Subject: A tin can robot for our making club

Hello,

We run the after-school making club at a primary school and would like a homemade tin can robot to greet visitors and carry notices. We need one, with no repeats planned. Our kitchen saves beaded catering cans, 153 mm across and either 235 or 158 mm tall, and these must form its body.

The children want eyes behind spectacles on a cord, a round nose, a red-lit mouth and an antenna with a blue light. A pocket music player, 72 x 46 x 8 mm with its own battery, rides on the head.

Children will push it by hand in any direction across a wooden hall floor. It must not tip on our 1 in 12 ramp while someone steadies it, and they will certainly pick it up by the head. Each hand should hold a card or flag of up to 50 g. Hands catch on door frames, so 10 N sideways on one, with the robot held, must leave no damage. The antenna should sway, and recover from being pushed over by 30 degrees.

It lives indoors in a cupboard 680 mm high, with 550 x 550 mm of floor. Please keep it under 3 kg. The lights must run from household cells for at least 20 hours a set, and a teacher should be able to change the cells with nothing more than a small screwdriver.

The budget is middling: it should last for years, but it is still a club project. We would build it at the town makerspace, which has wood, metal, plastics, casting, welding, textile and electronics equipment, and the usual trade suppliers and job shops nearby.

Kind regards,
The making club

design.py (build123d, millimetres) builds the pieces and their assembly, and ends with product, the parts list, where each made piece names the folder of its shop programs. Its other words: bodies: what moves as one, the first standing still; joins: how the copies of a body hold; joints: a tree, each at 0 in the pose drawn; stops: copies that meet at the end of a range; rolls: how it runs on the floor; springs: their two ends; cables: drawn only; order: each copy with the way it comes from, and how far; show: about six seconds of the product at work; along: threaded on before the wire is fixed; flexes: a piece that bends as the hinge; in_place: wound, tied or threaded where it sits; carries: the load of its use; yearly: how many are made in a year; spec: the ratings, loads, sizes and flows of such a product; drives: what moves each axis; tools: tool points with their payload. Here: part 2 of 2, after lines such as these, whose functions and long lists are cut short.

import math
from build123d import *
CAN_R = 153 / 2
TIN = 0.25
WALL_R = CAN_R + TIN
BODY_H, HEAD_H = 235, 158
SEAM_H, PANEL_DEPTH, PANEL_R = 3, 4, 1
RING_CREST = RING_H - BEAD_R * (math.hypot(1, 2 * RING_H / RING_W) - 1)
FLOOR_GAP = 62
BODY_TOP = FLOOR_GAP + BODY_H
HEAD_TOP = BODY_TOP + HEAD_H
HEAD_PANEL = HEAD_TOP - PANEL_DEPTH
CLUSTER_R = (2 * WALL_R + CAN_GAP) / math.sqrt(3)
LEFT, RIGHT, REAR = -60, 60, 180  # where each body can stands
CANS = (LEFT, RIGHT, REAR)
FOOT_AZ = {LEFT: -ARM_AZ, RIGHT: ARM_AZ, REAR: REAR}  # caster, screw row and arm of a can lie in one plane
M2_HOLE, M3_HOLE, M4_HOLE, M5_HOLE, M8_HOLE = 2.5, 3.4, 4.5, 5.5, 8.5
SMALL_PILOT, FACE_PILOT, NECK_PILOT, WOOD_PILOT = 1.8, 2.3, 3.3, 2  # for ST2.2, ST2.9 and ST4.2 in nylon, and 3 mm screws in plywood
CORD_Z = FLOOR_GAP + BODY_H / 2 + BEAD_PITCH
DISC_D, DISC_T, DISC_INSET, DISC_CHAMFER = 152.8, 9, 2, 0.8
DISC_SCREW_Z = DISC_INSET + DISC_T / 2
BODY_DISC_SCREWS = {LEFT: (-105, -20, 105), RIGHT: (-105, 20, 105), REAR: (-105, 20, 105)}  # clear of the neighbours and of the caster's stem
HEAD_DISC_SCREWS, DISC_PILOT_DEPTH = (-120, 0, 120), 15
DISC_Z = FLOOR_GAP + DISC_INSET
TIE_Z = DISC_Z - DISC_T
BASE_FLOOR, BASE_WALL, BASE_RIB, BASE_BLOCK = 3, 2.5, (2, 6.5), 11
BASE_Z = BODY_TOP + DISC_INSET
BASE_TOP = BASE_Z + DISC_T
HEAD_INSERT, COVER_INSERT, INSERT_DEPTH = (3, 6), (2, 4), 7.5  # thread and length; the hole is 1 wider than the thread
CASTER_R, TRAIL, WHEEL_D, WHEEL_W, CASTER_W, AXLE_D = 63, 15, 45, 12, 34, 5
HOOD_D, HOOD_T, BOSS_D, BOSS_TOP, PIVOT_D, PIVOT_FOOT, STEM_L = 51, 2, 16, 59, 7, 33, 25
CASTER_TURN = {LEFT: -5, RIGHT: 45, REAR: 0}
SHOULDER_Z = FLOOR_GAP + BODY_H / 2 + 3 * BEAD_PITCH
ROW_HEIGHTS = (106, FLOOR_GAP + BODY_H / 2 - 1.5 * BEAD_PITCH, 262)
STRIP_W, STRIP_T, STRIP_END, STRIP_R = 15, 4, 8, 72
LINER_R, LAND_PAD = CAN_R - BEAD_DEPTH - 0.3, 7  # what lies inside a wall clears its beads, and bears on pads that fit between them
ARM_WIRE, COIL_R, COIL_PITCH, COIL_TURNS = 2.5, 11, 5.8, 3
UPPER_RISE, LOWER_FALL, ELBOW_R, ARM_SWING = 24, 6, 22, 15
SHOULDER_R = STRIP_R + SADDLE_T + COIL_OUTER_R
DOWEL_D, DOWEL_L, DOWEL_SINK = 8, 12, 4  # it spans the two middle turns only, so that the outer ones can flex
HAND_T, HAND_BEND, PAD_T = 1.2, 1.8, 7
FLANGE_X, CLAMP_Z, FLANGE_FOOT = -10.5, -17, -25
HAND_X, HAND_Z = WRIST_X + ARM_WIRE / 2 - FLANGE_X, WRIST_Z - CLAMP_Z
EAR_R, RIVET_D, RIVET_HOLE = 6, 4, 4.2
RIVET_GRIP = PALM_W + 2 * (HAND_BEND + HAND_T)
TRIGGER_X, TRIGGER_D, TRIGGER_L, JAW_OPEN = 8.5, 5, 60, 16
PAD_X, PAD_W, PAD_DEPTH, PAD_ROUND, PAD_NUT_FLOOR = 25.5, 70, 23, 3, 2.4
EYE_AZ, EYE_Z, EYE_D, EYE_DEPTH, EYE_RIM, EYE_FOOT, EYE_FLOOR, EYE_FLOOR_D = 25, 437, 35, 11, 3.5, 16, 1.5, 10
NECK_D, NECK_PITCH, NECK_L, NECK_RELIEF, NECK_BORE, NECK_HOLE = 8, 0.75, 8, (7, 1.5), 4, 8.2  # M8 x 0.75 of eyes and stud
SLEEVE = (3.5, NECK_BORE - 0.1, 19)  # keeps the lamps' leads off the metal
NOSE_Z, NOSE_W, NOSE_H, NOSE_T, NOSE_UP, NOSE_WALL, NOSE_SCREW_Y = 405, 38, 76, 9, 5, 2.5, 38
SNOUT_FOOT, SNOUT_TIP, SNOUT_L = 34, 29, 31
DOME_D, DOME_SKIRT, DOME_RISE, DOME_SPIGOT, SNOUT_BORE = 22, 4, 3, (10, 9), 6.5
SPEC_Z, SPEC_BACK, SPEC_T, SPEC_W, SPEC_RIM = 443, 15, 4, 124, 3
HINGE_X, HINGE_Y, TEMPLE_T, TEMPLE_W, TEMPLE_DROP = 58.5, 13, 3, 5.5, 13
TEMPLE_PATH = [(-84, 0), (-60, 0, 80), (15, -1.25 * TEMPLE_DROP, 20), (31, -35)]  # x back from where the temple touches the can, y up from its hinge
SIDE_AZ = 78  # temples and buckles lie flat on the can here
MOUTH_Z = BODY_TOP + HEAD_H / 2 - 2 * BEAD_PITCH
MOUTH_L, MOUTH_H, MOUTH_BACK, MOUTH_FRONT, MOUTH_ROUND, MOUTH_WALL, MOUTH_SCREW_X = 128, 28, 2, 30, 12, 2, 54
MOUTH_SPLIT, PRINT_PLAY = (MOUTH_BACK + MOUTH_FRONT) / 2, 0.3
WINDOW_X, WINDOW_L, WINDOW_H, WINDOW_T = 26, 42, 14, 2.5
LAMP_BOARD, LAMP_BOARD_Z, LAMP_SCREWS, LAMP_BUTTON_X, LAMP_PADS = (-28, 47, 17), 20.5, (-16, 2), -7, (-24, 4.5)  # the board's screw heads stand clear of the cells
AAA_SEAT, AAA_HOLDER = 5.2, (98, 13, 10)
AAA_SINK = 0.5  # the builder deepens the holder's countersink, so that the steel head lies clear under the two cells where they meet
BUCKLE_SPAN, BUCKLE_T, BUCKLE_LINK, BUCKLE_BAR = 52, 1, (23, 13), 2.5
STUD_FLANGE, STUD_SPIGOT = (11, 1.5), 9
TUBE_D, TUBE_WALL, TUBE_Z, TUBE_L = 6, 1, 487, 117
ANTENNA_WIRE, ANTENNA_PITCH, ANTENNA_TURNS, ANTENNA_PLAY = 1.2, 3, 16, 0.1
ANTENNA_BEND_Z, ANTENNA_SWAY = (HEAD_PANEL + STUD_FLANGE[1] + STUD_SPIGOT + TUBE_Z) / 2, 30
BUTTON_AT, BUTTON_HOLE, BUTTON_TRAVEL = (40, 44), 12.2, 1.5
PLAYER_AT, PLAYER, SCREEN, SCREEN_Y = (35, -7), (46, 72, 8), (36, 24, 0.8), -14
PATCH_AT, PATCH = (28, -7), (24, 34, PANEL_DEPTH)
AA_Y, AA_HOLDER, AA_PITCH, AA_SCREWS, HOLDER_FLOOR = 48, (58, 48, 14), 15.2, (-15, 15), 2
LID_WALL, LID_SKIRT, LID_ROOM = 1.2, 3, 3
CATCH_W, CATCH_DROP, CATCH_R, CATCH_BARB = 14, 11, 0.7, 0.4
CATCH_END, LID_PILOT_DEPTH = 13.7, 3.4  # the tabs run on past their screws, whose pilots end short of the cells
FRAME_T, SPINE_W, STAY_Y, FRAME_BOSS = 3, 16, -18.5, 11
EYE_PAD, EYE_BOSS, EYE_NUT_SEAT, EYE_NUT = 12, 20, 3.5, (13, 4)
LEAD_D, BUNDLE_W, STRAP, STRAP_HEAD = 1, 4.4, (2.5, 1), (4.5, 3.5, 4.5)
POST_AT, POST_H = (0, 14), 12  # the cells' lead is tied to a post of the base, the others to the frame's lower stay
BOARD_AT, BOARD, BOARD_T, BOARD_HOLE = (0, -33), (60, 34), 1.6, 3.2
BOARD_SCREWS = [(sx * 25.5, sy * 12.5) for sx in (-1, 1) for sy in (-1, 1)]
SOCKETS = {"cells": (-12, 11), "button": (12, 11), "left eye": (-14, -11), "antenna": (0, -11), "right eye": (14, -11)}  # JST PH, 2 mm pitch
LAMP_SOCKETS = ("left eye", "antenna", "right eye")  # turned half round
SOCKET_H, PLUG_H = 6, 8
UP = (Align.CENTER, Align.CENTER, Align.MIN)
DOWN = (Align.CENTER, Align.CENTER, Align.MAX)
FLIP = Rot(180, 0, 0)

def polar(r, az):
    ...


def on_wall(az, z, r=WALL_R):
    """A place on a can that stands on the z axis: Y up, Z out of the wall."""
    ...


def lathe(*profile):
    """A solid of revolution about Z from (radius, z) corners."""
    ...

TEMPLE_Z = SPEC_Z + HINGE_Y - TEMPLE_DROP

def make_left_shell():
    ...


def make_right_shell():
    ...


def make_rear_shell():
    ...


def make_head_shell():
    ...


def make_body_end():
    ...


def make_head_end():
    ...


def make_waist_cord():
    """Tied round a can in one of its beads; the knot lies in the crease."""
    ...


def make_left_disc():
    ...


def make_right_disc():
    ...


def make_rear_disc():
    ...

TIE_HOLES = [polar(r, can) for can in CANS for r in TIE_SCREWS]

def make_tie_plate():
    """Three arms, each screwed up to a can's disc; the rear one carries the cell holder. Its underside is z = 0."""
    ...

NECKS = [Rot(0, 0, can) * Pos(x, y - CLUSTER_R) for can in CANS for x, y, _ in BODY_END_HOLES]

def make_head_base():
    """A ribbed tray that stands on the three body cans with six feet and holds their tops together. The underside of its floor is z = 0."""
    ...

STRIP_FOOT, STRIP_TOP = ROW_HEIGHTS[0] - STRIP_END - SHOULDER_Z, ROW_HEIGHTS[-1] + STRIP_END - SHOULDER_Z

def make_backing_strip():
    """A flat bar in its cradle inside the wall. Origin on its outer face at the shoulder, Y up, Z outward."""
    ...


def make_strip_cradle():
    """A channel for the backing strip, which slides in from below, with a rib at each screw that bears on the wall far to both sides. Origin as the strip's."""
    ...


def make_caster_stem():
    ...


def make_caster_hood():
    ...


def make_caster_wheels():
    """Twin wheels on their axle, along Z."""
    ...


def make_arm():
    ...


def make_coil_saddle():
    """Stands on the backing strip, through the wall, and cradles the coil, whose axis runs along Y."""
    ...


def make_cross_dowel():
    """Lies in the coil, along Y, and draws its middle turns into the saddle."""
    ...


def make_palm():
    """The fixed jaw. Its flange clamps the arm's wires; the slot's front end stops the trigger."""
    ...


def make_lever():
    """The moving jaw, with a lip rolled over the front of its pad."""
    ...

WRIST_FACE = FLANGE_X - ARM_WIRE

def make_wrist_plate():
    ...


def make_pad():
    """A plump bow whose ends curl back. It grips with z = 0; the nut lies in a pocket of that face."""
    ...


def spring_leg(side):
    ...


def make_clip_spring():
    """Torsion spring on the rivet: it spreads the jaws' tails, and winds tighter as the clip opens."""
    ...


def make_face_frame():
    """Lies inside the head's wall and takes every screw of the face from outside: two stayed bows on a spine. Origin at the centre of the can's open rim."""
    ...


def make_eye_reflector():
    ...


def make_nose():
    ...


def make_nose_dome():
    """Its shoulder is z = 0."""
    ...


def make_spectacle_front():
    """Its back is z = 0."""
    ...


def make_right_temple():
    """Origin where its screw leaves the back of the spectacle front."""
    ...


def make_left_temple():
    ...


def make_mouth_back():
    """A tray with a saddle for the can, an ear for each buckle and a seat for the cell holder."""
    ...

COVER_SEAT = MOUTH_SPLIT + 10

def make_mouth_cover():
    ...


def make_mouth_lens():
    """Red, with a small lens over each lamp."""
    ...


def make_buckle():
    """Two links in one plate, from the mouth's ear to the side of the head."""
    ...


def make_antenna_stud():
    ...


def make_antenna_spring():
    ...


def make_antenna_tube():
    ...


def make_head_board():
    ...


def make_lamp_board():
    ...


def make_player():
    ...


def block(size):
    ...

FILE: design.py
def cell_holder(size, d, rows, ends, screws, head):
    """A tray for cells of diameter d along X, which lie between the contacts at +-ends; two solder tags stand at its -X end."""
    z = HOLDER_FLOOR + d / 2
    with BuildPart() as part:
        Box(*size, align=UP)
        with BuildSketch(Plane.YZ):
            with Locations([(y, z + BAY_PLAY / 2) for y in rows]):
                Circle((d + BAY_PLAY) / 2)
                Rectangle(d - 0.6, d, align=(Align.CENTER, Align.MIN))
        extrude(amount=size[0] / 2 - 1.5, both=True, mode=Mode.SUBTRACT)
        with Locations([Pos(s * ends, y, z) * Rot(0, s * 90, 0) for y in rows for s in (-1, 1)]):
            Cylinder(2.5, size[0] / 2 - ends - 0.5, align=UP)
        with Locations([(-size[0] / 2, y, z) for y in (-TAG_Y, TAG_Y)]):
            Box(2 * TAG_L, 0.4, 2)
        with Locations([(x, 0, HOLDER_FLOOR) for x in screws]):
            CounterSinkHole(1.6, head / 2, counter_sink_angle=90)
    return part.part


def catch_beads():
    """A round bead on each long side of the AA holder, seen from its rim: the lid's barbs, and their grooves."""
    with BuildPart() as part:
        with Locations([(0, s * (AA_HOLDER[1] / 2 + CATCH_R - CATCH_BARB), -CATCH_DROP) for s in (-1, 1)]):
            Cylinder(CATCH_R, CATCH_W, rotation=(0, 90, 0))
    return part.part


# The builder drills the box for a screw through each of the lid's tabs; seen from the holder's rim, Z out of the tab
LID_SCREWS = [Pos(0, s * (AA_HOLDER[1] / 2 + LID_WALL), -CATCH_DROP) * Rot(-s * 90, 0, 0) for s in (-1, 1)]


def make_head_cell_holder():
    with BuildPart() as part:
        add(cell_holder(AA_HOLDER, AA[0], (-AA_PITCH, 0, AA_PITCH), AA[1] / 2, AA_SCREWS, 6))
        add(Pos(0, 0, AA_HOLDER[2]) * catch_beads(), mode=Mode.SUBTRACT)
        with Locations([Pos(0, 0, AA_HOLDER[2]) * p * Pos(0, 0, -LID_WALL) for p in LID_SCREWS]):
            Hole(SMALL_PILOT / 2, LID_PILOT_DEPTH)
    return part.part


def make_holder_lid():
    """Clips over the AA holder's rim, which is z = 0, with two springy tabs; a screw through each keeps it shut."""
    length, width = AA_HOLDER[:2]
    with BuildPart() as part:
        with Locations((0, 0, -LID_SKIRT)):
            Box(length + 2 * LID_WALL, width + 2 * LID_WALL, LID_SKIRT + LID_ROOM + LID_WALL, align=UP)
        fillet(part.edges().group_by(Axis.Z)[-1], 1)
        Box(CATCH_W, width + 2 * LID_WALL, CATCH_END, align=DOWN)
        Box(length, width, AA_HOLDER[2], align=DOWN, mode=Mode.SUBTRACT)
        add(catch_beads())
        Box(length - 2, width - 2, LID_ROOM, align=UP, mode=Mode.SUBTRACT)
        with Locations(LID_SCREWS):
            Hole(M2_HOLE / 2, 2 * LID_WALL)
    return part.part


def cable_tie(bundle):
    """Drawn tight round a stay or post that runs along Z, and round the leads that lie on its +Y face."""
    (band, t), half = STRAP, [(LAND_PAD / 2, -FRAME_T / 2), (LAND_PAD / 2, FRAME_T / 2), (BUNDLE_W / 2, FRAME_T / 2 + bundle)]
    with BuildPart() as part:
        with BuildSketch() as sketch:
            Polygon(*half, *[(-x, y) for x, y in half[::-1]], align=None)
            inside = sketch.face()
            offset(amount=t)
            add(inside, mode=Mode.SUBTRACT)
        extrude(amount=band / 2, both=True)
        with Locations((0, -FRAME_T / 2 - t / 2)):
            Box(*STRAP_HEAD, align=(Align.CENTER, Align.MAX, Align.CENTER))
    return part.part


AA, AAA = (14.3, 50.3, 5.1), (10.3, 44.3, 3.7)  # IEC 60086 LR6 and LR03
BAY_PLAY, TAG_Y, TAG_L = 0.3, 5.5, 2


def cell(d, length, pip):
    return lathe((0, 0), (d / 2 - 0.4, 0), (d / 2, 0.5), (d / 2, length - 1.7), (d / 2 - 0.4, length - 1.2), (pip / 2, length - 1.2), (pip / 2, length), (0, length))


def make_led():
    with BuildPart() as part:
        Cylinder(2.5, 8.6, align=UP)
        fillet(part.edges().sort_by(Axis.Z)[-1], 2.4)
        Cylinder(2.9, 1, align=UP)
        with GridLocations(2.5, 0, 2, 1):
            Box(0.5, 0.5, 4, align=DOWN)
    return part.part


def make_head_button():
    """Latching push button with an M12 x 0.75 bush; the panel's face is z = 0."""
    with BuildPart() as part:
        add(lathe((0, -17), (5.5, -17), (5.5, -9), (6, -9), (6, 0), (7.5, 0), (7.5, 5), (6.5, 6), (5.1, 6), (5.1, 1), (0, 1)))
        with Locations((-2.5, 0, -17), (2.5, 0, -17)):
            Box(0.5, 2.5, 4, align=DOWN)
    return part.part


def button_cap(d, foot, top):
    with BuildPart() as part:
        with Locations((0, 0, foot)):
            Cylinder(d / 2, top - foot, align=UP)
        fillet(part.edges().sort_by(Axis.Z)[-1], d / 4)
    return part.part


def make_lamp_button():
    with BuildPart() as part:
        Box(5.8, 5.8, 5, align=UP)
        with Locations((0, 0, 5)):
            Hole(2.1, 4)
    return part.part


def make_socket():
    """JST B2B-PH-K; the slot in its wall keys the plug."""
    with BuildPart() as part:
        Box(5.9, 4.5, SOCKET_H, align=UP)
        with Locations((0, 0, 1.2)):
            Box(4.9, 3.5, SOCKET_H, align=UP, mode=Mode.SUBTRACT)
            with Locations((0, -2)):
                Box(1.2, 2, SOCKET_H, align=UP, mode=Mode.SUBTRACT)
    return part.part


def make_plug():
    with BuildPart() as part:
        with Locations((0, 0, 1.2)):
            Box(4.9, 3.5, PLUG_H - 1.2, align=UP)
            with Locations((0, -1.7)):
                Box(1, 1, PLUG_H - 1.2, align=UP)
        with Locations((0, 0, PLUG_H)):
            Box(5.8, 4.5, 1, align=DOWN)
    return part.part


# ================================================================ standard parts
HEX = {3: (5.5, 2.4, 2), 4: (7, 3.2, 2.8), 5: (8, 4.7, 3.5), 8: (13, 6.8, 5.3), 12: (18, 10.8, 7.5)}  # across flats, nut, bolt head
PAN = {2: (4, 1.6), 2.2: (4.2, 1.8), 2.9: (5.5, 2.4), 3: (5.6, 2.4), 4.2: (8, 3.5)}


def shank(d, length, pointed=False):
    tip = (0.1 * d, 0.8 * d) if pointed else (0.38 * d, 0.12 * d)
    return [(0, -length), (tip[0], -length), (d / 2, tip[1] - length)]


def pan_screw(d, length, pointed=False):
    across, high = PAN[d]
    with BuildPart() as part:
        with BuildSketch(Plane.XZ) as section:
            Polygon(*shank(d, length, pointed), (d / 2, 0), (across / 2, 0), (across / 2, high), (0, high), align=None)
            fillet(section.vertices().group_by(Axis.Y)[-1].sort_by(Axis.X)[-1], 0.55 * high)
        revolve(axis=Axis.Z)
        with Locations(Pos(0, 0, high), Pos(0, 0, high) * Rot(0, 0, 90)):
            Box(0.5 * across, 0.12 * across, high, mode=Mode.SUBTRACT)
    return part.part


def countersunk_screw(d, length, across, pointed=False):
    with BuildPart() as part:
        add(lathe(*shank(d, length, pointed), (d / 2, (d - across) / 2), (across / 2, 0), (0, 0)))
        with Locations(Pos(0, 0, 0), Rot(0, 0, 90)):
            Box(2.4, 0.6, 2, mode=Mode.SUBTRACT)
    return part.part


def hexagon(flats, high):
    with BuildPart() as part:
        with BuildSketch():
            RegularPolygon(flats / 2, 6, major_radius=False)
        extrude(amount=high)
        edge = 0.06 * flats
        add(lathe((0, 0), (0.49 * flats, 0), (0.6 * flats, edge), (0.6 * flats, high - edge), (0.49 * flats, high), (0, high)), mode=Mode.INTERSECT)
    return part.part


def cap_screw(d, length, across, key):
    with BuildPart() as part:
        add(lathe(*shank(d, length), (d / 2, 0), (across / 2, 0), (across / 2, 0.9 * d), (across / 2 - 0.1 * d, d), (0, d)))
        with BuildSketch(Plane.XY.offset(d)):
            RegularPolygon(key / 2, 6, major_radius=False)
        extrude(amount=-0.55 * d, mode=Mode.SUBTRACT)
    return part.part


def hex_bolt(d, length):
    with BuildPart() as part:
        add(hexagon(HEX[d][0], HEX[d][2]))
        add(lathe(*shank(d, length), (d / 2, 0), (0, 0)))
    return part.part


def nut(d, high=None, collar=0):
    flats, high = HEX[d][0], high or HEX[d][1]
    with BuildPart() as part:
        add(hexagon(flats, high))
        if collar:
            with Locations((0, 0, high)):
                Cone(0.47 * flats, 0.4 * flats, collar, align=UP)
        Cylinder(d / 2, 2 * (high + collar), mode=Mode.SUBTRACT)
    return part.part


def ring(bore, outside, high):
    return lathe((bore / 2, 0), (outside / 2, 0), (outside / 2, high), (bore / 2, high))


def insert(d, length):
    return lathe((d / 2, -length), ((d + 1) / 2, -length), ((d + 1) / 2, 0), (d / 2, 0))


def make_rivet():
    with BuildPart() as part:
        Cylinder(RIVET_D / 2, RIVET_GRIP, align=DOWN)
        with Locations(Pos(0, 0, 0), Pos(0, 0, -RIVET_GRIP) * FLIP):
            Cylinder(3.5, 2.4, align=UP)
        fillet([part.edges().sort_by(Axis.Z)[k] for k in (0, -1)], 2.3)
    return part.part


# ================================================================ places
BIG_WASHER_T = 1.6
CAN_AT = {can: Pos(*polar(CLUSTER_R, can)) for can in CANS}
FRONT = (LEFT, RIGHT)

neck_screws = [p * Pos(0, 0, BODY_TOP - PANEL_DEPTH - TIN) * FLIP for p in NECKS]
tie_screws = [Pos(x, y, TIE_Z) * FLIP for x, y in TIE_HOLES]

discs = {can: CAN_AT[can] * Pos(0, 0, DISC_Z) * Rot(0, 0, can) for can in CANS}
disc_screws = [CAN_AT[can] * on_wall(can + a, FLOOR_GAP + DISC_SCREW_Z) for can in CANS for a in BODY_DISC_SCREWS[can]]
base_screws = [on_wall(a, BODY_TOP + DISC_SCREW_Z) for a in HEAD_DISC_SCREWS]
base_inserts = [on_wall(a, BODY_TOP + DISC_SCREW_Z, DISC_D / 2) for a in HEAD_DISC_SCREWS]
stems = [CAN_AT[can] * Pos(*polar(CASTER_R, FOOT_AZ[can])) for can in CANS]
hoods = [p * Rot(0, 0, CASTER_TURN[can]) for p, can in zip(stems, CANS)]
wheels = [p * Pos(0, -TRAIL, WHEEL_D / 2) * Rot(0, 90, 0) for p in hoods]
stem_washers = [p * Pos(0, 0, DISC_Z + DISC_T) for p in stems]
stem_nuts = [p * Pos(0, 0, BIG_WASHER_T) for p in stem_washers]

strips = [CAN_AT[can] * on_wall(FOOT_AZ[can], SHOULDER_Z, STRIP_R) for can in FRONT]
row_screws = [CAN_AT[can] * on_wall(FOOT_AZ[can], z) for can in FRONT for z in ROW_HEIGHTS]
saddles = [p * Rot(0, 0, 90) for p in strips]
shoulder_bolts = [p * Pos(0, 0, -STRIP_T) * FLIP for p in strips]
shoulders = [CAN_AT[can] * Rot(0, 0, FOOT_AZ[can] - 90) * Pos(SHOULDER_R, 0, SHOULDER_Z) for can in FRONT]
dowels = [p * Pos(DOWEL_D / 2 + ARM_WIRE / 2 - COIL_R, 0, 0) * Rot(0, 90, 0) for p in shoulders]

hands = [p * Pos(HAND_X, 0, HAND_Z) for p in shoulders]
wrist_bolts = [p * Pos(WRIST_FACE - HAND_T, 0, CLAMP_Z) * Rot(0, -90, 0) for p in hands]
wrist_nuts = [p * Pos(FLANGE_X + HAND_T, 0, CLAMP_Z) * Rot(0, 90, 0) for p in hands]
rivets = [p * Pos(0, -RIVET_GRIP / 2, 0) * Rot(90, 0, 0) for p in hands]
triggers = [p * Pos(TRIGGER_X, 0, PAD_T + HAND_T) for p in hands]
trigger_nuts = [p * Pos(0, 0, -HAND_T) * FLIP for p in triggers]
pads = [p * Pos(PAD_X, 0, 0) * turn for p in hands for turn in (FLIP, Pos(0, 0, 0))]  # lower, upper of each hand
pad_screws = [p * Pos(0, 0, PAD_T + HAND_T) for p in pads]
pad_nuts = [p * Pos(0, 0, PAD_T - PAD_NUT_FLOOR) * FLIP for p in pads]

eyes = [on_wall(a, EYE_Z) for a in (-EYE_AZ, EYE_AZ)]
stud = Pos(0, 0, HEAD_PANEL)
neck_ring_nuts = [*[p * Pos(0, 0, -EYE_NUT_SEAT) * FLIP for p in eyes], stud * Pos(0, 0, -TIN) * FLIP]
leds = [*[p * Pos(0, 0, EYE_FLOOR) for p in eyes], Pos(0, 0, TUBE_Z + TUBE_L)]
sleeves = [*[p * Pos(0, 0, EYE_FLOOR - SLEEVE[2]) for p in eyes], stud * Pos(0, 0, STUD_FLANGE[1] + STUD_SPIGOT - SLEEVE[2]), Pos(0, 0, TUBE_Z), Pos(0, 0, TUBE_Z + TUBE_L - SLEEVE[2])]
nose = on_wall(0, NOSE_Z)
nose_screws = [nose * Pos(0, y, NOSE_T) for y in (NOSE_SCREW_Y, 0)]
spectacles = on_wall(0, SPEC_Z) * Pos(0, 0, SPEC_BACK)
temples = [spectacles * Pos(s * HINGE_X, HINGE_Y, 0) for s in (-1, 1)]
hinge_screws = [p * Pos(0, 0, SPEC_T) for p in temples]
mouth = on_wall(0, MOUTH_Z)
buckles = [on_wall(s * SIDE_AZ, MOUTH_Z) * Rot(0, 0, 90 - 90 * s) * Pos(-BUCKLE_SPAN / 2, 0, 0) for s in (-1, 1)]
side_screws = [*[p * Pos(BUCKLE_SPAN / 2, 0, BUCKLE_T) for p in buckles], *[on_wall(s * SIDE_AZ, TEMPLE_Z, WALL_R + TEMPLE_T) for s in (-1, 1)]]
buckle_screws = [p * Pos(-BUCKLE_SPAN / 2, 0, BUCKLE_T) for p in buckles]
lamp_holder = mouth * Pos(0, 0, AAA_SEAT)
lamp_cells = [lamp_holder * Pos(x, 0, HOLDER_FLOOR + AAA[0] / 2) * Rot(0, 90, 0) for x in (-AAA[1], 0)]
lamp_board = mouth * Pos(0, 0, LAMP_BOARD_Z)
lamp_screws = [lamp_board * Pos(x, 0, 0) * FLIP for x in LAMP_SCREWS]
lamp_button = lamp_board * Pos(LAMP_BUTTON_X, 0, BOARD_T)
cover_screws = [mouth * Pos(s * MOUTH_SCREW_X, 0, COVER_SEAT) for s in (-1, 1)]
cover_inserts = [mouth * Pos(s * MOUTH_SCREW_X, 0, MOUTH_SPLIT) for s in (-1, 1)]
button = Pos(*BUTTON_AT, HEAD_PANEL + RING_CREST)
player = Pos(*PLAYER_AT, HEAD_TOP)

holder = Pos(0, AA_Y, TIE_Z) * Rot(0, 0, 90) * FLIP
cells = [holder * Pos(0, k * AA_PITCH, HOLDER_FLOOR + AA[0] / 2) * Rot(0, 90 if k else -90, 0) * Pos(0, 0, -AA[1] / 2) for k in (-1, 0, 1)]
holder_screws = [holder * Pos(x, 0, HOLDER_FLOOR) for x in AA_SCREWS]
lid_screws = [holder * Pos(0, 0, AA_HOLDER[2]) * p for p in LID_SCREWS]
board = Pos(*BOARD_AT, BASE_TOP)
board_screws = [board * Pos(x, y, BOARD_T) for x, y in BOARD_SCREWS]
sockets = {name: board * Pos(x, y, BOARD_T) for name, (x, y) in SOCKETS.items()}
connectors = [p * Rot(0, 0, 180 if name in LAMP_SOCKETS else 0) for name, p in sockets.items()]
post_tie, stay_tie = Pos(*POST_AT, BASE_TOP + POST_H / 2) * Rot(0, 0, 180), Pos(0, STAY_Y, MOUTH_Z) * Rot(0, 90, 0)

if __name__ == "__main__":
    arm, body_end, cord, strip, dowel = make_arm(), make_body_end(), make_waist_cord(), make_backing_strip(), make_cross_dowel()
    stem, hood, wheel_pair, saddle = make_caster_stem(), make_caster_hood(), make_caster_wheels(), make_coil_saddle()
    palm, lever, wrist_plate, pad, clip_spring, rivet = make_palm(), make_lever(), make_wrist_plate(), make_pad(), make_clip_spring(), make_rivet()
    reflector, led, buckle, socket, plug = make_eye_reflector(), make_led(), make_buckle(), make_socket(), make_plug()
    cradle, big_washer, sleeve = make_strip_cradle(), ring(8.4, 16, BIG_WASHER_T), ring(*SLEEVE)
    m3_nut, m8_thin_nut, m3_insert, m2_insert = nut(3), nut(8, EYE_NUT[1]), insert(*HEAD_INSERT), insert(*COVER_INSERT)
    m4_locknut, m5_locknut, m8_locknut = nut(4, collar=1.8), nut(5, collar=1.5), nut(8, collar=2.4)
    m2x16, m3x6, m3x10 = pan_screw(2, 16), pan_screw(3, 6), pan_screw(3, 10)
    cap_m3x20, hex_m4x12, trigger = cap_screw(3, 20, 5.5, 2.5), hex_bolt(4, 12), hex_bolt(TRIGGER_D, TRIGGER_L)
    tap_22x45, tap_22x65, tap_22x95, tap_42x13 = pan_screw(2.2, 4.5, True), pan_screw(2.2, 6.5, True), pan_screw(2.2, 9.5, True), pan_screw(4.2, 13, True)
    tap_29x95, tap_29x13, tap_29x19 = pan_screw(2.9, 9.5, True), pan_screw(2.9, 13, True), pan_screw(2.9, 19, True)
    wood_3x8, wood_3x16, aa_cell, aaa_cell = countersunk_screw(3, 8, 6, True), countersunk_screw(3, 16, 6, True), cell(*AA), cell(*AAA)

    assembly = Compound(children=[
        CAN_AT[LEFT] * Pos(0, 0, FLOOR_GAP) * make_left_shell(),  # Left shell-1
        CAN_AT[RIGHT] * Pos(0, 0, FLOOR_GAP) * make_right_shell(),  # Right shell-1
        CAN_AT[REAR] * Pos(0, 0, FLOOR_GAP) * make_rear_shell(),  # Rear shell-1
        *[CAN_AT[can] * Pos(0, 0, BODY_TOP) * Rot(0, 0, can) * body_end for can in CANS],  # Body end
        *[CAN_AT[can] * Pos(0, 0, CORD_Z) * Rot(0, 0, can) * cord for can in CANS],  # Waist cord
        Pos(0, 0, TIE_Z) * make_tie_plate(),  # Tie plate-1
        *[p * wood_3x16 for p in tie_screws],  # Tie screw
        *[p * tap_42x13 for p in neck_screws],  # Neck screw
        discs[LEFT] * make_left_disc(),  # Left disc-1
        discs[RIGHT] * make_right_disc(),  # Right disc-1
        discs[REAR] * make_rear_disc(),  # Rear disc-1
        *[p * tap_29x13 for p in disc_screws],  # Disc screw
        *[p * stem for p in stems],  # Caster stem
        *[p * hood for p in hoods],  # Caster hood
        *[p * wheel_pair for p in wheels],  # Caster wheels
        *[p * big_washer for p in stem_washers],  # Caster washer
        *[p * m8_locknut for p in stem_nuts],  # Caster nut
        *[p * strip for p in strips],  # Backing strip
        *[p * cradle for p in strips],  # Strip cradle
        *[p * m3x10 for p in row_screws],  # Strip screw
        *[p * arm for p in shoulders],  # Arm
        *[p * saddle for p in saddles],  # Coil saddle
        *[p * dowel for p in dowels],  # Cross dowel
        *[p * cap_m3x20 for p in shoulder_bolts],  # Shoulder bolt
        *[p * palm for p in hands],  # Palm
        *[p * wrist_plate for p in hands],  # Wrist plate
        *[p * hex_m4x12 for p in wrist_bolts],  # Wrist bolt
        *[p * m4_locknut for p in wrist_nuts],  # Wrist nut
        *[p * lever for p in hands],  # Lever
        *[p * clip_spring for p in hands],  # Clip spring
        *[p * rivet for p in rivets],  # Clip rivet
        *[p * trigger for p in triggers],  # Trigger screw
        *[p * m5_locknut for p in trigger_nuts],  # Trigger nut
        *[p * pad for p in pads],  # Pad
        *[p * m3x6 for p in pad_screws],  # Pad screw
        *[p * m3_nut for p in pad_nuts],  # Pad nut
        Pos(0, 0, BASE_Z) * make_head_base(),  # Head base-1
        *[p * m3_insert for p in base_inserts],  # Head insert
        *[p * m3x6 for p in base_screws],  # Head screw
        Pos(0, 0, BODY_TOP) * make_head_shell(),  # Head shell-1
        Pos(0, 0, HEAD_TOP) * make_head_end(),  # Head end-1
        Pos(0, 0, BODY_TOP) * make_face_frame(),  # Face frame-1
        *[p * reflector for p in eyes],  # Eye reflector
        *[p * m8_thin_nut for p in neck_ring_nuts],  # Thin nut M8
        *[p * led for p in leds],  # Blue LED
        *[p * sleeve for p in sleeves],  # Lead sleeve
        nose * make_nose(),  # Nose-1
        nose * Pos(0, 0, SNOUT_L - DOME_SKIRT) * make_nose_dome(),  # Nose dome-1
        *[p * tap_29x19 for p in nose_screws],  # Nose screw
        spectacles * make_spectacle_front(),  # Spectacle front-1
        temples[0] * make_left_temple(),  # Left temple-1
        temples[1] * make_right_temple(),  # Right temple-1
        *[p * tap_22x95 for p in hinge_screws],  # Hinge screw
        *[p * tap_29x95 for p in side_screws],  # Side screw
        mouth * make_mouth_back(),  # Mouth back-1
        mouth * make_mouth_cover(),  # Mouth cover-1
        mouth * Pos(WINDOW_X, 0, MOUTH_FRONT - WINDOW_T) * make_mouth_lens(),  # Mouth lens-1
        *[p * buckle for p in buckles],  # Buckle
        *[p * tap_22x65 for p in buckle_screws + lamp_screws],  # Small screw
        *[p * m2_insert for p in cover_inserts],  # Cover insert
        *[p * m2x16 for p in cover_screws],  # Cover screw
        lamp_holder * cell_holder(AAA_HOLDER, AAA[0], (0,), AAA[1], (0,), 6 + 2 * AAA_SINK),  # Lamp cell holder-1
        lamp_holder * Pos(0, 0, HOLDER_FLOOR - AAA_SINK) * wood_3x16,  # Mouth screw-1
        *[p * aaa_cell for p in lamp_cells],  # AAA cell
        lamp_board * make_lamp_board(),  # Lamp board-1
        lamp_button * make_lamp_button(),  # Lamp button-1
        lamp_button * button_cap(4, 1 + BUTTON_TRAVEL, 10.5),  # Lamp button cap-1
        stud * make_antenna_stud(),  # Antenna stud-1
        stud * Pos(0, 0, STUD_FLANGE[1] + ANTENNA_WIRE / 2) * make_antenna_spring(),  # Antenna spring-1
        Pos(0, 0, TUBE_Z) * make_antenna_tube(),  # Antenna tube-1
        button * make_head_button(),  # Head button-1
        button * button_cap(10, 1 + BUTTON_TRAVEL, 14),  # Head button cap-1
        button * Pos(0, 0, -RING_CREST - TIN) * FLIP * nut(12, 6),  # Button nut-1
        Pos(*PATCH_AT, HEAD_PANEL) * block(PATCH),  # Player patch-1
        player * make_player(),  # Player-1
        player * Pos(0, SCREEN_Y, PLAYER[2] - SCREEN[2]) * block(SCREEN),  # Player screen-1
        holder * make_head_cell_holder(),  # Head cell holder-1
        *[p * wood_3x8 for p in holder_screws],  # Holder screw
        *[p * aa_cell for p in cells],  # AA cell
        holder * Pos(0, 0, AA_HOLDER[2]) * make_holder_lid(),  # Holder lid-1
        *[p * tap_22x45 for p in lid_screws],  # Lid screw
        board * make_head_board(),  # Head board-1
        *[p * tap_29x95 for p in board_screws],  # Board screw
        *[p * socket for p in connectors],  # Socket
        *[p * plug for p in connectors],  # Plug
        post_tie * cable_tie(1.2 * LEAD_D),  # Cell lead tie-1
        stay_tie * cable_tie(2.3 * LEAD_D),  # Face lead tie-1
    ])


# ================================================================ the product
def at(place, x=0, y=0, z=0):
    return [round(v, 3) for v in (place * Pos(x, y, z)).position]


def way(place, x=0, y=0, z=1):
    return [round(v, 5) for v in (place * Pos(x, y, z)).position - place.position]


def named(name, *numbers):
    return [f"{name}-{k}" for k in numbers]


def put(name, place=Pos(0, 0, 0), travel=30, x=0, y=0, z=1):
    return {"put": [name], "from": way(place, x, y, z), "travel": travel}


def each(name, places, travel=30, first=1, **axis):
    return [put(f"{name}-{k}", p, travel, **axis) for k, p in enumerate(places, first)]


def made(folder, material, finish, **more):
    return {"folder": folder, "material": material, "finish": finish, **more}


def unit(name, material, finish, grams, **more):
    return {"bought": name, "material": material, "finish": finish, "grams": grams, **more}


def thread(male, d, pitch, start, end):
    return {"male": male, "d": d, "pitch": pitch, "from": start, "to": end}


TINPLATE = "steel DC01"
BODY_CAN, HEAD_CAN = [f"catering can {2 * CAN_R:g} x {height}, beaded tinplate {TIN}, one end seamed on" for height in (BODY_H, HEAD_H)]
AA_BOX = "battery holder 3 x AA, 4.5 V, with clip-on lid and solder tags"
JAW_STEEL = "stainless steel 420"  # bent soft, then hardened
CAN_PAINT, BLACK, FRAME_COLOUR, BRIGHT = "#1b1b19 paint", "#141416 plastic", "#3a1618 plastic", "stainless steel"
CASTER = "twin-wheel furniture caster 45 mm, hooded, stem M8 x 25, 25 kg"
HEAD_BUTTON, LAMP_BUTTON = "latching push button switch M12, 30 V 1 A", "latching push button switch 5.8 x 5.8 for boards, 30 V 0.1 A"
POCKET_PLAYER, CONNECTOR = "pocket music player 72 x 46 x 8, self-contained", "JST PH connector, 2 pins, 2 A"
NECK_THREAD = thread(True, NECK_D, NECK_PITCH, [0, 0, -NECK_RELIEF[1]], [0, 0, -NECK_L])
SIDES, FEET = ("left", "right"), ("left", "right", "rear")


def hand_steps(k):
    """One arm with its hand, and its backing; k is 0 for the left."""
    n, hand, lower, upper = k + 1, hands[k], 2 * k + 1, 2 * k + 2
    padded = lambda i: [put(f"Pad-{i}", pads[i - 1], z=-1), put(f"Pad nut-{i}", pad_nuts[i - 1]), put(f"Pad screw-{i}", pad_screws[i - 1])]
    return [
        {"group": f"{SIDES[k]} lever", "steps": [{"put": [f"Lever-{n}"]}, put(f"Trigger screw-{n}", triggers[k], 70), put(f"Trigger nut-{n}", trigger_nuts[k], 70), *padded(upper)]},
        {"group": f"{SIDES[k]} arm", "steps": [
            {"put": [f"Palm-{n}"]}, *padded(lower), {"put": [f"Arm-{n}"], "path": [way(hand, -3, 0, 0), way(hand, 0, 60, 0)]},
            {"put": [f"Wrist plate-{n}"], "path": [way(hand, -3, 0, 0), way(hand, 0, 60, 0)]},
            {"put": [f"Wrist bolt-{n}"], "path": [way(hand, -16, 0, 0), way(hand, 0, 60, 0)]}, put(f"Wrist nut-{n}", wrist_nuts[k], 50),
            put(f"Clip spring-{n}", hand), put(f"@{SIDES[k]} lever", hand, 70), put(f"Clip rivet-{n}", rivets[k], 40), put(f"Cross dowel-{n}", dowels[k], 40, y=1, z=0)]},
        {"group": f"{SIDES[k]} backing", "steps": [{"put": [f"Strip cradle-{n}"]}, put(f"Backing strip-{n}", travel=STRIP_TOP - STRIP_FOOT + 5, z=-1)]},
    ]


def can_steps(k):
    """One body can. A front can gets its arm while it is still alone, and the driver hole behind the shoulder is open."""
    n, side = k + 1, FEET[k]
    steps = [{"put": [f"{side.title()} shell-1", f"Body end-{n}"]}, {"put": [f"Waist cord-{n}"], "in_place": "tied"}]
    if side in SIDES:
        steps += [{"put": [f"@{side} backing"], "path": [way(strips[k], z=-10), [0, 0, -BODY_H]]}, *each("Strip screw", row_screws[3 * k:3 * n], first=3 * k + 1),
                  put(f"Coil saddle-{n}", saddles[k]), put(f"@{side} arm", hands[k], 40, x=1, z=0), put(f"Shoulder bolt-{n}", shoulder_bolts[k], 2 * CAN_R + 25)]
    return {"group": f"{side} can", "steps": steps}


def foot_steps(k):
    n = k + 1
    return [
        {"group": f"{FEET[k]} foot", "steps": [{"put": [f"{FEET[k].title()} disc-1"]}, {"put": [f"Caster stem-{n}", f"Caster hood-{n}", f"Caster wheels-{n}"], "from": [0, 0, -1], "travel": 30},
                                               put(f"Caster washer-{n}"), put(f"Caster nut-{n}")]},
        put(f"@{FEET[k]} foot", z=-1),
        *each("Disc screw", disc_screws[3 * k:3 * n], 16, 3 * k + 1),
    ]


head_steps = [
    {"put": ["Head shell-1", "Head end-1"]},
    {"group": "face frame", "steps": [{"put": ["Face frame-1"]}, *each("Thin nut M8", neck_ring_nuts[:2], 15)]},
    {"put": ["@face frame"], "path": [[0, 0, -1], [0, 5, 0], [0, 0, -HEAD_H]]},
    put("Antenna stud-1"), put("Thin nut M8-3", travel=HEAD_H, z=-1), put("Lead sleeve-3"), put("Antenna spring-1"),
    {"group": "antenna", "steps": [{"put": ["Antenna tube-1"]}, put("Lead sleeve-4", z=-1), put("Lead sleeve-5"), put("Blue LED-3")]}, put("@antenna"),
    {"put": ["Head button-1", "Head button cap-1"], "from": [0, 0, 1], "travel": 30}, put("Button nut-1", travel=HEAD_H, z=-1),
    *each("Eye reflector", eyes), *each("Lead sleeve", eyes), *each("Blue LED", eyes),
    put("Nose-1", nose), *each("Nose screw", nose_screws, 50), put("Nose dome-1", nose),
    {"group": "mouth back", "steps": [{"put": ["Mouth back-1"]}, *each("Cover insert", cover_inserts)]},
    put("@mouth back", mouth), put("Lamp cell holder-1", mouth), put("Mouth screw-1", mouth),
    *each("Buckle", buckles), *each("Small screw", buckle_screws), *each("Side screw", side_screws[:2]),
    *each("AAA cell", [mouth, mouth]),
    {"group": "lamp board", "steps": [{"put": ["Lamp board-1"]}, {"put": ["Lamp button-1", "Lamp button cap-1"], "from": way(mouth), "travel": 20}]},
    {"group": "mouth cover", "steps": [{"put": ["Mouth cover-1"]}, put("Mouth lens-1", mouth), put("@lamp board", mouth, z=-1), *each("Small screw", lamp_screws, first=3)]},
    put("@mouth cover", mouth), *each("Cover screw", cover_screws),
    {"group": "spectacles", "steps": [{"put": ["Spectacle front-1"]}, put("Left temple-1", spectacles, z=-1), put("Right temple-1", spectacles, z=-1),
                                      *each("Hinge screw", hinge_screws)]},
    put("@spectacles", spectacles, 140), *each("Side screw", side_screws[2:], first=3), {"put": ["Face lead tie-1"], "in_place": "tied"},
    put("Player patch-1"), {"put": ["Player-1", "Player screen-1"], "from": [0, 0, 1], "travel": 30},
]


def lead(colour, *points, d=LEAD_D):
    return {"d": d, "finish": f"{colour} plastic", "through": [list(p) for p in points]}


def point(place, where, heading, body="frame"):
    return body, at(place, *where), way(place, *heading)


def into(socket, s):
    return point(sockets[socket], (s, 0, PLUG_H), (0, 0, -1))

def twin(route):
    """The plus (s = -1) and the minus lead of one way."""
    return [lead(colour, *route(s)) for s, colour in ((-1, "red"), (1, "black"))]


def bundled(socket, s):
    """Through the tie on the lower stay, then once round a loop that keeps well clear of the wall, and down to the socket."""
    k = FACE_LEADS.index(socket)
    y, z, r = STAY_Y + FRAME_T / 2 + (1.15 + 0.55 * s) * LEAD_D, MOUTH_Z + 1.1 * (k - 1.5) * LEAD_D, 33 - 3 * k - 0.6 * s
    return [point(WORLD, (-6, y, z), (1, 0, 0)), point(WORLD, (6, y, z), (1, 0, 0)),
            *[point(Pos(0, 15) * on_wall(az, MOUTH_Z - 2 - az / 30, r), (0, 0, 0), (1, -0.05, 0)) for az in (90, 180, 270)],
            point(sockets[socket], (s, 0, 20), (0, -0.2, -1)), into(socket, s)]


def toward_tie(socket, s):
    """Down the left of the head, behind the stays."""
    return point(WORLD, (-30 + 1.1 * s, 3 * FACE_LEADS.index(socket) - 10, MOUTH_Z + 28), (0, 0, -1))


def eye_leads(eye, socket):
    return twin(lambda s: [point(eye, (1.2 * s, 0, EYE_FLOOR - 4), (0, 0, -1)), point(eye, (0.7 * s, 0, EYE_FLOOR - SLEEVE[2] - 2), (0, 0, -1)), toward_tie(socket, s), *bundled(socket, s)])


def cell_lead(s):
    """From the holder's tag through the tie plate, up the gap between the cans, through the head's base and its tie."""
    x = 0.55 * s * LEAD_D
    return [point(holder, (AA_TAG[0], s * TAG_Y, AA_TAG[1]), (-1, 0, 0)), point(WORLD, (x, 0, TIE_Z + 2), (0, 0, 1)), point(WORLD, (x, 0, BASE_Z + BASE_FLOOR), (0, 0, 1)),
            *[point(post_tie, (-x, FRAME_T / 2 + 0.6 * LEAD_D, z), (0, 0, 1)) for z in (-2, 2)], point(WORLD, (x - 6, -5, BASE_TOP + 24), (-0.3, -1, 0)), into("cells", s)]


def lamp_lead(s):
    """From the cell holder's tag to the board, with one turn of slack so that the cover can be laid aside."""
    y, z = -s * TAG_Y, 21 + 2 * s
    turn = [point(mouth, (-39 + 6 * math.sin(k * math.pi / 2), y * math.cos(k * math.pi / 2), z + 0.5 * k), (math.cos(k * math.pi / 2), s * math.sin(k * math.pi / 2), 0)) for k in range(5)]
    return [point(lamp_holder, (AAA_TAG[0], y, AAA_TAG[1]), (-1, 0, 0)), point(mouth, (AAA_TAG[0] - 4.5, y, 16), (0, 0, 1)), point(mouth, (AAA_TAG[0] + 2, y, z), (1, 0, 0.1)), *turn,
            point(lamp_board, (LAMP_PADS[0] - 4, -s * LAMP_PADS[1], 6), (1, 0, 0)), point(lamp_board, (LAMP_PADS[0], -s * LAMP_PADS[1], BOARD_T), (0, 0, -1))]


WORLD, FACE_LEADS = Pos(0, 0, 0), ("left eye", "right eye", "antenna", "button")
AA_TAG, AAA_TAG = (-AA_HOLDER[0] / 2 - TAG_L, HOLDER_FLOOR + AA[0] / 2), (-AAA_HOLDER[0] / 2 - TAG_L, HOLDER_FLOOR + AAA[0] / 2)
cord_eyes = [on_wall(s * SIDE_AZ, SPEC_Z + HINGE_Y) * Pos(s * TEMPLE_PATH[-1][0], TEMPLE_PATH[-1][1], TEMPLE_T) for s in (1, -1)]

# Rail 4.5 V, 45 mA: three AA cells under the body > socket "cells" > 0.25 A resettable fuse > socket "button" > head button > three branches of 100 ohm,
#   each through its own socket and lead to a blue LED (left eye, right eye, antenna) and back to the cells' minus.
# Rail 3 V, 50 mA: two AAA cells in the mouth > lamp board > 0.25 A resettable fuse > lamp button > five branches of 120 ohm and a red LED.
# There is no motor, brake, encoder or sensor. The cans carry no current. The AA cells are changed with a small screwdriver, and the head stays on;
#   for repairs, the loop after the tie lets it be lifted 120 mm and unplugged.
cables = [
    *twin(cell_lead),
    *twin(lambda s: [point(button, (2.5 * s, 0, -21), (0, 0, -1)), toward_tie("button", s), *bundled("button", s)]),
    *eye_leads(eyes[0], "left eye"), *eye_leads(eyes[1], "right eye"),
    *twin(lambda s: [point(leds[2], (1.2 * s, 0, -4), (0, 0, -1), "antenna"), point(WORLD, (0.7 * s, 0, TUBE_Z), (0, 0, -1), "antenna"),
                     point(stud, (0.7 * s, 0, STUD_FLANGE[1] + STUD_SPIGOT), (0, 0, -1)), point(stud, (0.7 * s, 0, -NECK_L - 3), (0, 0, -1)),
                     toward_tie("antenna", s), *bundled("antenna", s)]),
    *twin(lamp_lead),
    # the spectacles' neck cord hangs in a loop on the right and runs round behind the head
    lead("black", point(cord_eyes[0], (0, 0, 0), (0, -0.5, 1)), point(WORLD, (90, 17, 395), (0, 0, -1)), point(WORLD, (86, 20, 353), (0, 0.1, -1)),
         point(WORLD, (92, 25, 343), (1, 0.8, 0)), point(WORLD, (97, 32, 350), (-0.5, 0.5, 1)), point(WORLD, (70, 42, 354), (-0.7, 0.8, 0)), point(WORLD, (0, 80, 350), (-1, 0, 0)),
         point(WORLD, (-68, 46, 362), (-0.6, -0.8, 0.4)), point(WORLD, (-91, 18, 398), (0, -0.2, 1)), point(cord_eyes[1], (0, 0, 0), (0, 0.5, -1)), d=2),
]

product = {
    "name": "Tin can robot",
    "yearly": 1,
    "pieces": {
        **{name: {"bought": can, "material": TINPLATE, "finish": CAN_PAINT} for name, can in {
            "Left shell": BODY_CAN, "Right shell": BODY_CAN, "Rear shell": BODY_CAN, "Body end": BODY_CAN, "Head shell": HEAD_CAN, "Head end": HEAD_CAN}.items()},
        "Left disc": made("left_disc", "plywood", CAN_PAINT),
        "Right disc": made("right_disc", "plywood", CAN_PAINT),
        "Rear disc": made("rear_disc", "plywood", CAN_PAINT),
        "Tie plate": made("tie_plate", "plywood", CAN_PAINT),
        "Head base": made("head_base", "PA12", BLACK),
        "Face frame": made("face_frame", "PA12", BLACK),
        "Strip cradle": made("strip_cradle", "PA12", BLACK),
        "Backing strip": made("backing_strip", "aluminium 6063-T6", "aluminium", threads=[thread(False, 3, 0.5, [0, z - SHOULDER_Z, 0], [0, z - SHOULDER_Z, -STRIP_T]) for z in ROW_HEIGHTS]),
        "Coil saddle": made("coil_saddle", "aluminium 6061-T6", "aluminium"),
        "Arm": made("arm", "stainless spring steel 301", BRIGHT, flexible=True),
        "Cross dowel": made("cross_dowel", "stainless steel 303", BRIGHT),
        "Palm": made("palm", JAW_STEEL, BRIGHT),
        "Lever": made("lever", JAW_STEEL, BRIGHT),
        "Wrist plate": made("wrist_plate", JAW_STEEL, BRIGHT),
        "Clip spring": made("clip_spring", "stainless spring steel 301", BRIGHT, flexible=True),
        "Pad": made("pad", "resin", "#b9ac5c plastic"),
        "Eye reflector": made("eye_reflector", "aluminium 6061-T6", "polished aluminium", threads=[NECK_THREAD]),
        "Nose": made("nose", "PA12", "#222226 plastic"),
        "Nose dome": made("nose_dome", "acrylic", "#b8b4b0 plastic"),
        "Spectacle front": made("spectacle_front", "PA12", FRAME_COLOUR),
        "Left temple": made("left_temple", "PA12", FRAME_COLOUR),
        "Right temple": made("right_temple", "PA12", FRAME_COLOUR),
        "Mouth back": made("mouth_back", "PA12", BLACK),
        "Mouth cover": made("mouth_cover", "PA12", BLACK),
        "Mouth lens": made("mouth_lens", "resin", "#f01830 plastic"),
        "Buckle": made("buckle", "stainless steel 304", BRIGHT),
        "Antenna stud": made("antenna_stud", "brass C360", "nickel", threads=[NECK_THREAD]),
        "Antenna spring": made("antenna_spring", "stainless spring steel 301", BRIGHT, flexible=True),
        "Antenna tube": made("antenna_tube", "aluminium 6061-T6", "aluminium"),
        "Head board": made("head_board", "FR4", "green"),
        "Lamp board": made("lamp_board", "FR4", "green"),
        "Caster stem": unit(CASTER, "steel", "blackened steel", 18, threads=[thread(True, 8, 1.25, [0, 0, DISC_Z], [0, 0, DISC_Z + STEM_L])]),
        "Caster hood": unit(CASTER, "PA6", BLACK, 14),
        "Caster wheels": unit(CASTER, "PA6", BLACK, 24),
        "Waist cord": unit("plastic cord 2.4 mm, blue", "TPE", "#1464c8 plastic", 3),
        "Player": unit(POCKET_PLAYER, "ABS", "#6cb4d8 plastic", 30),
        "Player screen": unit(POCKET_PLAYER, "glass", "#56657a plastic", 2),
        "Player patch": unit("self-adhesive hook-and-loop patch 24 x 34", "fabric", "black fabric", 1),
        "Head button": unit(HEAD_BUTTON, "ABS", BLACK, 4, threads=[thread(True, 12, 0.75, [0, 0, 0], [0, 0, -9])]),
        "Head button cap": unit(HEAD_BUTTON, "ABS", BLACK, 1),
        "Lamp button": unit(LAMP_BUTTON, "PA6", "grey plastic", 0.5),
        "Lamp button cap": unit(LAMP_BUTTON, "PA6", BLACK, 0.1),
        "Head cell holder": unit(AA_BOX, "ABS", BLACK, 14),
        "Holder lid": unit(AA_BOX, "ABS", BLACK, 5),
        "Lamp cell holder": unit("battery holder 2 x AAA in line, 3 V, with solder tags", "ABS", BLACK, 6),
        "Socket": unit(CONNECTOR, "PA6", "white plastic", 0.2),
        "Plug": unit(CONNECTOR, "PA6", "white plastic", 0.2),
        **{name: unit("cable tie 100 x 2.5", "PA6", "white plastic", 0.1) for name in ("Cell lead tie", "Face lead tie")},
        "Lead sleeve": unit("insulating sleeve 3.5 x 0.2, cut to 19", "PVC", BLACK, 0.1),
        "Blue LED": {"bought": "LED 5", "finish": "#2848ff plastic"},
        "AA cell": {"bought": "CELL AA"},
        "AAA cell": {"bought": "CELL AAA"},
        "Disc screw": {"bought": "TAPPING 2.9x13", "finish": "blackened steel"},
        "Head screw": {"bought": "ISO7045 M3x6", "finish": "blackened steel"},
        "Cover screw": {"bought": "ISO7045 M2x16", "finish": "blackened steel"},
        "Clip rivet": {"bought": f"RIVET {RIVET_D}x{RIVET_GRIP:g}"},  # named by its grip, as set: a semi-tubular 4 x 30, rolled over lightly so that the ears keep their play; drawn solid
        "Thin nut M8": {"bought": "ISO4035 M8x0.75"},
        "Button nut": {"bought": "ISO4035 M12x0.75"},
        # Hexagon and socket bolts are of class 8.8. A shoulder bolt is tightened to 1 N m, so that its coil doesn't slip over the whole bob.
        **{name: {"bought": size} for name, size in {
            "Tie screw": "WOOD 3x16", "Neck screw": "TAPPING 4.2x13", "Caster washer": "ISO7089 M8", "Caster nut": "ISO10511 M8",
            "Head insert": "INSERT M{}x{}".format(*HEAD_INSERT), "Cover insert": "INSERT M{}x{}".format(*COVER_INSERT),
            "Strip screw": "ISO7045 M3x10", "Shoulder bolt": "ISO4762 M3x20", "Wrist bolt": "ISO4017 M4x12", "Wrist nut": "ISO10511 M4",
            "Trigger screw": f"ISO4017 M{TRIGGER_D}x{TRIGGER_L}", "Trigger nut": f"ISO10511 M{TRIGGER_D}", "Pad screw": "ISO7045 M3x6", "Pad nut": "ISO4032 M3",
            "Nose screw": "TAPPING 2.9x19", "Hinge screw": "TAPPING 2.2x9.5", "Side screw": "TAPPING 2.9x9.5", "Small screw": "TAPPING 2.2x6.5", "Mouth screw": "WOOD 3x16",
            "Holder screw": "WOOD 3x8", "Lid screw": "TAPPING 2.2x4.5", "Board screw": "TAPPING 2.9x9.5"}.items()},
    },
    "bodies": {
        "frame": ["Rear shell-1"],
        **{f"{foot} caster": [f"Caster hood-{n}"] for n, foot in enumerate(FEET, 1)},
        **{f"{foot} wheels": [f"Caster wheels-{n}"] for n, foot in enumerate(FEET, 1)},
        **{f"{side} arm": [*[f"{name}-{n}" for name in ("Arm", "Palm", "Wrist plate", "Wrist bolt", "Wrist nut", "Clip rivet", "Clip spring")],
                           *[f"{name}-{2 * n - 1}" for name in ("Pad", "Pad screw", "Pad nut")]] for n, side in enumerate(SIDES, 1)},
        **{f"{side} jaw": [f"Lever-{n}", f"Trigger screw-{n}", f"Trigger nut-{n}", *[f"{name}-{2 * n}" for name in ("Pad", "Pad screw", "Pad nut")]] for n, side in enumerate(SIDES, 1)},
        "antenna": ["Antenna spring-1", "Antenna tube-1", "Blue LED-3", *named("Lead sleeve", 4, 5)],
        "head button": ["Head button cap-1"],
        "lamp button": ["Lamp button cap-1"],
    },
    "joins": [
        *[[f"Waist cord-{n}", f"{foot.title()} shell-1", "tie"] for n, foot in enumerate(FEET, 1)],
        # thread locker on the screws that shake with the arms
        *[[f"Shoulder bolt-{n}", f"Cross dowel-{n}", "glue"] for n in (1, 2)],
        *[[f"Strip screw-{n}", f"Backing strip-{(n + 2) // 3}", "glue"] for n in range(1, 7)],
        *[[f"Pad screw-{n}", f"Pad nut-{n}", "glue"] for n in range(1, 5)],

        *[[f"Head insert-{n}", "Head base-1", "press"] for n in (1, 2, 3)], *[[f"Cover insert-{n}", "Mouth back-1", "press"] for n in (1, 2)],  # heat-set
        *[[f"Thin nut M8-{n}", "Face frame-1", "glue"] for n in (1, 2)],  # captive in their pockets; the reflectors are screwed in from outside
        ["Nose dome-1", "Nose-1", "glue"],
        ["Cell lead tie-1", "Head base-1", "tie"], ["Face lead tie-1", "Face frame-1", "tie"],
        ["Antenna spring-1", "Antenna stud-1", "glue"], ["Antenna spring-1", "Antenna tube-1", "glue"],  # the end turns are bedded in epoxy
        ["Blue LED-3", "Antenna tube-1", "glue"],
        *[[f"Blue LED-{n}", f"Eye reflector-{n}", "glue"] for n in (1, 2)],
        *[[f"Lead sleeve-{n}", seat, "glue"] for n, seat in enumerate(("Eye reflector-1", "Eye reflector-2", "Antenna stud-1", "Antenna tube-1", "Antenna tube-1"), 1)],
        ["Mouth lens-1", "Mouth cover-1", "glue"],
        ["Player patch-1", "Head end-1", "glue"], ["Player-1", "Player patch-1", "glue"],
        ["Lamp button-1", "Lamp board-1", "solder"],
        *[[f"Socket-{n}", "Head board-1", "solder"] for n in range(1, 6)],
        *[[f"AA cell-{n}", "Head cell holder-1", "snap"] for n in (1, 2, 3)],  # behind the holders' lips, between their spring contacts
        *[[f"AAA cell-{n}", "Lamp cell holder-1", "snap"] for n in (1, 2)],
        ["Holder lid-1", "Head cell holder-1", "snap"],
    ],
    "joints": [
        *[{"name": f"{foot} swivel", "type": "hinge", "on": "frame", "moves": f"{foot} caster", "at": at(p, z=BOSS_TOP), "axis": [0, 0, 1]} for foot, p in zip(FEET, stems)],
        *[{"name": f"{foot} wheel", "type": "hinge", "on": f"{foot} caster", "moves": f"{foot} wheels", "at": at(p), "axis": way(p)} for foot, p in zip(FEET, wheels)],
        # An arm's middle turns are clamped to the frame, and its wire gives in every direction, with no stop; the hinge is its elastic bob
        *[{"name": f"{side} shoulder", "type": "hinge", "on": "frame", "moves": f"{side} arm", "at": at(p), "axis": way(p, 0, -1, 0), "range": [-ARM_SWING, ARM_SWING], "flexes": f"Arm-{n}"}
          for n, (side, p) in enumerate(zip(SIDES, shoulders), 1)],
        *[{"name": f"{side} clip", "type": "hinge", "on": f"{side} arm", "moves": f"{side} jaw", "at": at(p), "axis": way(p, 0, -1, 0), "range": [0, JAW_OPEN]} for side, p in zip(SIDES, hands)],
        # The antenna's spring bends alike in every direction, with no stop; the hinge is the sway that rolling gives it
        {"name": "antenna", "type": "hinge", "on": "frame", "moves": "antenna", "at": [0, 0, ANTENNA_BEND_Z], "axis": [1, 0, 0], "range": [-ANTENNA_SWAY, ANTENNA_SWAY], "flexes": "Antenna spring-1"},
        {"name": "head button", "type": "slide", "on": "frame", "moves": "head button", "at": at(button), "axis": [0, 0, -1], "range": [0, BUTTON_TRAVEL]},
        {"name": "lamp button", "type": "slide", "on": "frame", "moves": "lamp button", "at": at(lamp_button), "axis": way(lamp_button, z=-1), "range": [0, BUTTON_TRAVEL]},
    ],
    "stops": [
        *[{"joint": f"{side} clip", "at": 0, "between": named("Pad", 2 * n, 2 * n - 1)} for n, side in enumerate(SIDES, 1)],
        *[{"joint": f"{side} clip", "at": JAW_OPEN, "between": [f"Trigger screw-{n}", f"Palm-{n}"]} for n, side in enumerate(SIDES, 1)],
    ],
    "springs": [{"copy": f"Clip spring-{n}", "from": [f"{side} arm", at(p, *spring_leg(-1)[1])], "to": [f"{side} jaw", at(p, *spring_leg(1)[1])]} for n, (side, p) in enumerate(zip(SIDES, hands), 1)],
    "tools": [{"on": f"Pad-{2 * n - 1}", "at": at(p, PAD_X), "payload_kg": 0.05} for n, p in enumerate(hands, 1)],
    "carries": [{"on": [f"Pad-{n}"], "newtons": 0.5} for n in (1, 3)],
    "drives": [],  # it is pushed along by hand, and a finger opens each clip
    "rolls": {"along": [0, -1, 0], "wheels": [[f"{foot} wheel", f"Caster wheels-{n}"] for n, foot in enumerate(FEET, 1)]},
    "cables": cables,
    "order": [
        *hand_steps(0), *hand_steps(1), *[can_steps(k) for k in range(3)],
        {"put": ["Head base-1"]}, *each("Head insert", base_inserts),
        *[put(f"@{foot} can", z=-1) for foot in FEET], *each("Neck screw", neck_screws, BODY_H),
        *foot_steps(0), *foot_steps(1), *foot_steps(2),
        put("Tie plate-1", z=-1), *each("Tie screw", tie_screws),
        put("Head cell holder-1", holder), *each("Holder screw", holder_screws), *each("AA cell", [holder] * 3), put("Holder lid-1", holder), *each("Lid screw", lid_screws),
        {"group": "head board", "steps": [{"put": ["Head board-1"]}, *[{"put": [f"Socket-{n}", f"Plug-{n}"], "from": [0, 0, 1], "travel": 20} for n in range(1, 6)]]},
        put("@head board"), *each("Board screw", board_screws), {"put": ["Cell lead tie-1"], "in_place": "tied"},
        {"group": "head", "steps": head_steps}, put("@head", travel=60), *each("Head screw", base_screws, 16),
    ],
    "show": [
        {"move": {"head button": BUTTON_TRAVEL, "lamp button": BUTTON_TRAVEL}, "seconds": 0.3},
        {"move": {"head button": 0, "lamp button": 0}, "light": True, "seconds": 0.4},
        {"move": {f"{foot} swivel": 180 - CASTER_TURN[can] for foot, can in zip(FEET, CANS)}, "seconds": 0.7},
        {"move": {"roll": 220, "antenna": -18, "left shoulder": -6, "right shoulder": -6}, "seconds": 1.5},
        {"move": {"antenna": 24, "left shoulder": ARM_SWING, "right shoulder": -ARM_SWING, "left clip": JAW_OPEN}, "seconds": 0.8},
        {"move": {"antenna": -14, "left shoulder": -ARM_SWING, "right shoulder": ARM_SWING, "left clip": 0, "right clip": JAW_OPEN}, "seconds": 0.8},
        {"move": {"antenna": 7, "left shoulder": 8, "right shoulder": 8, "left clip": JAW_OPEN}, "seconds": 0.7},
        {"move": {"antenna": 0, "left shoulder": 0, "right shoulder": 0, "left clip": 0, "right clip": 0}, "seconds": 0.8},
    ],
    "spec": {"grams": 2100, "volts": 4.5, "watts": 0.4, "run_hours": 20,
             "loads": [{"on": "Palm-1", "newtons": 10, "way": way(hands[0], 0, 1, 0), "at": at(hands[0], PAD_X)}]},  # a hand brushes a door frame
}
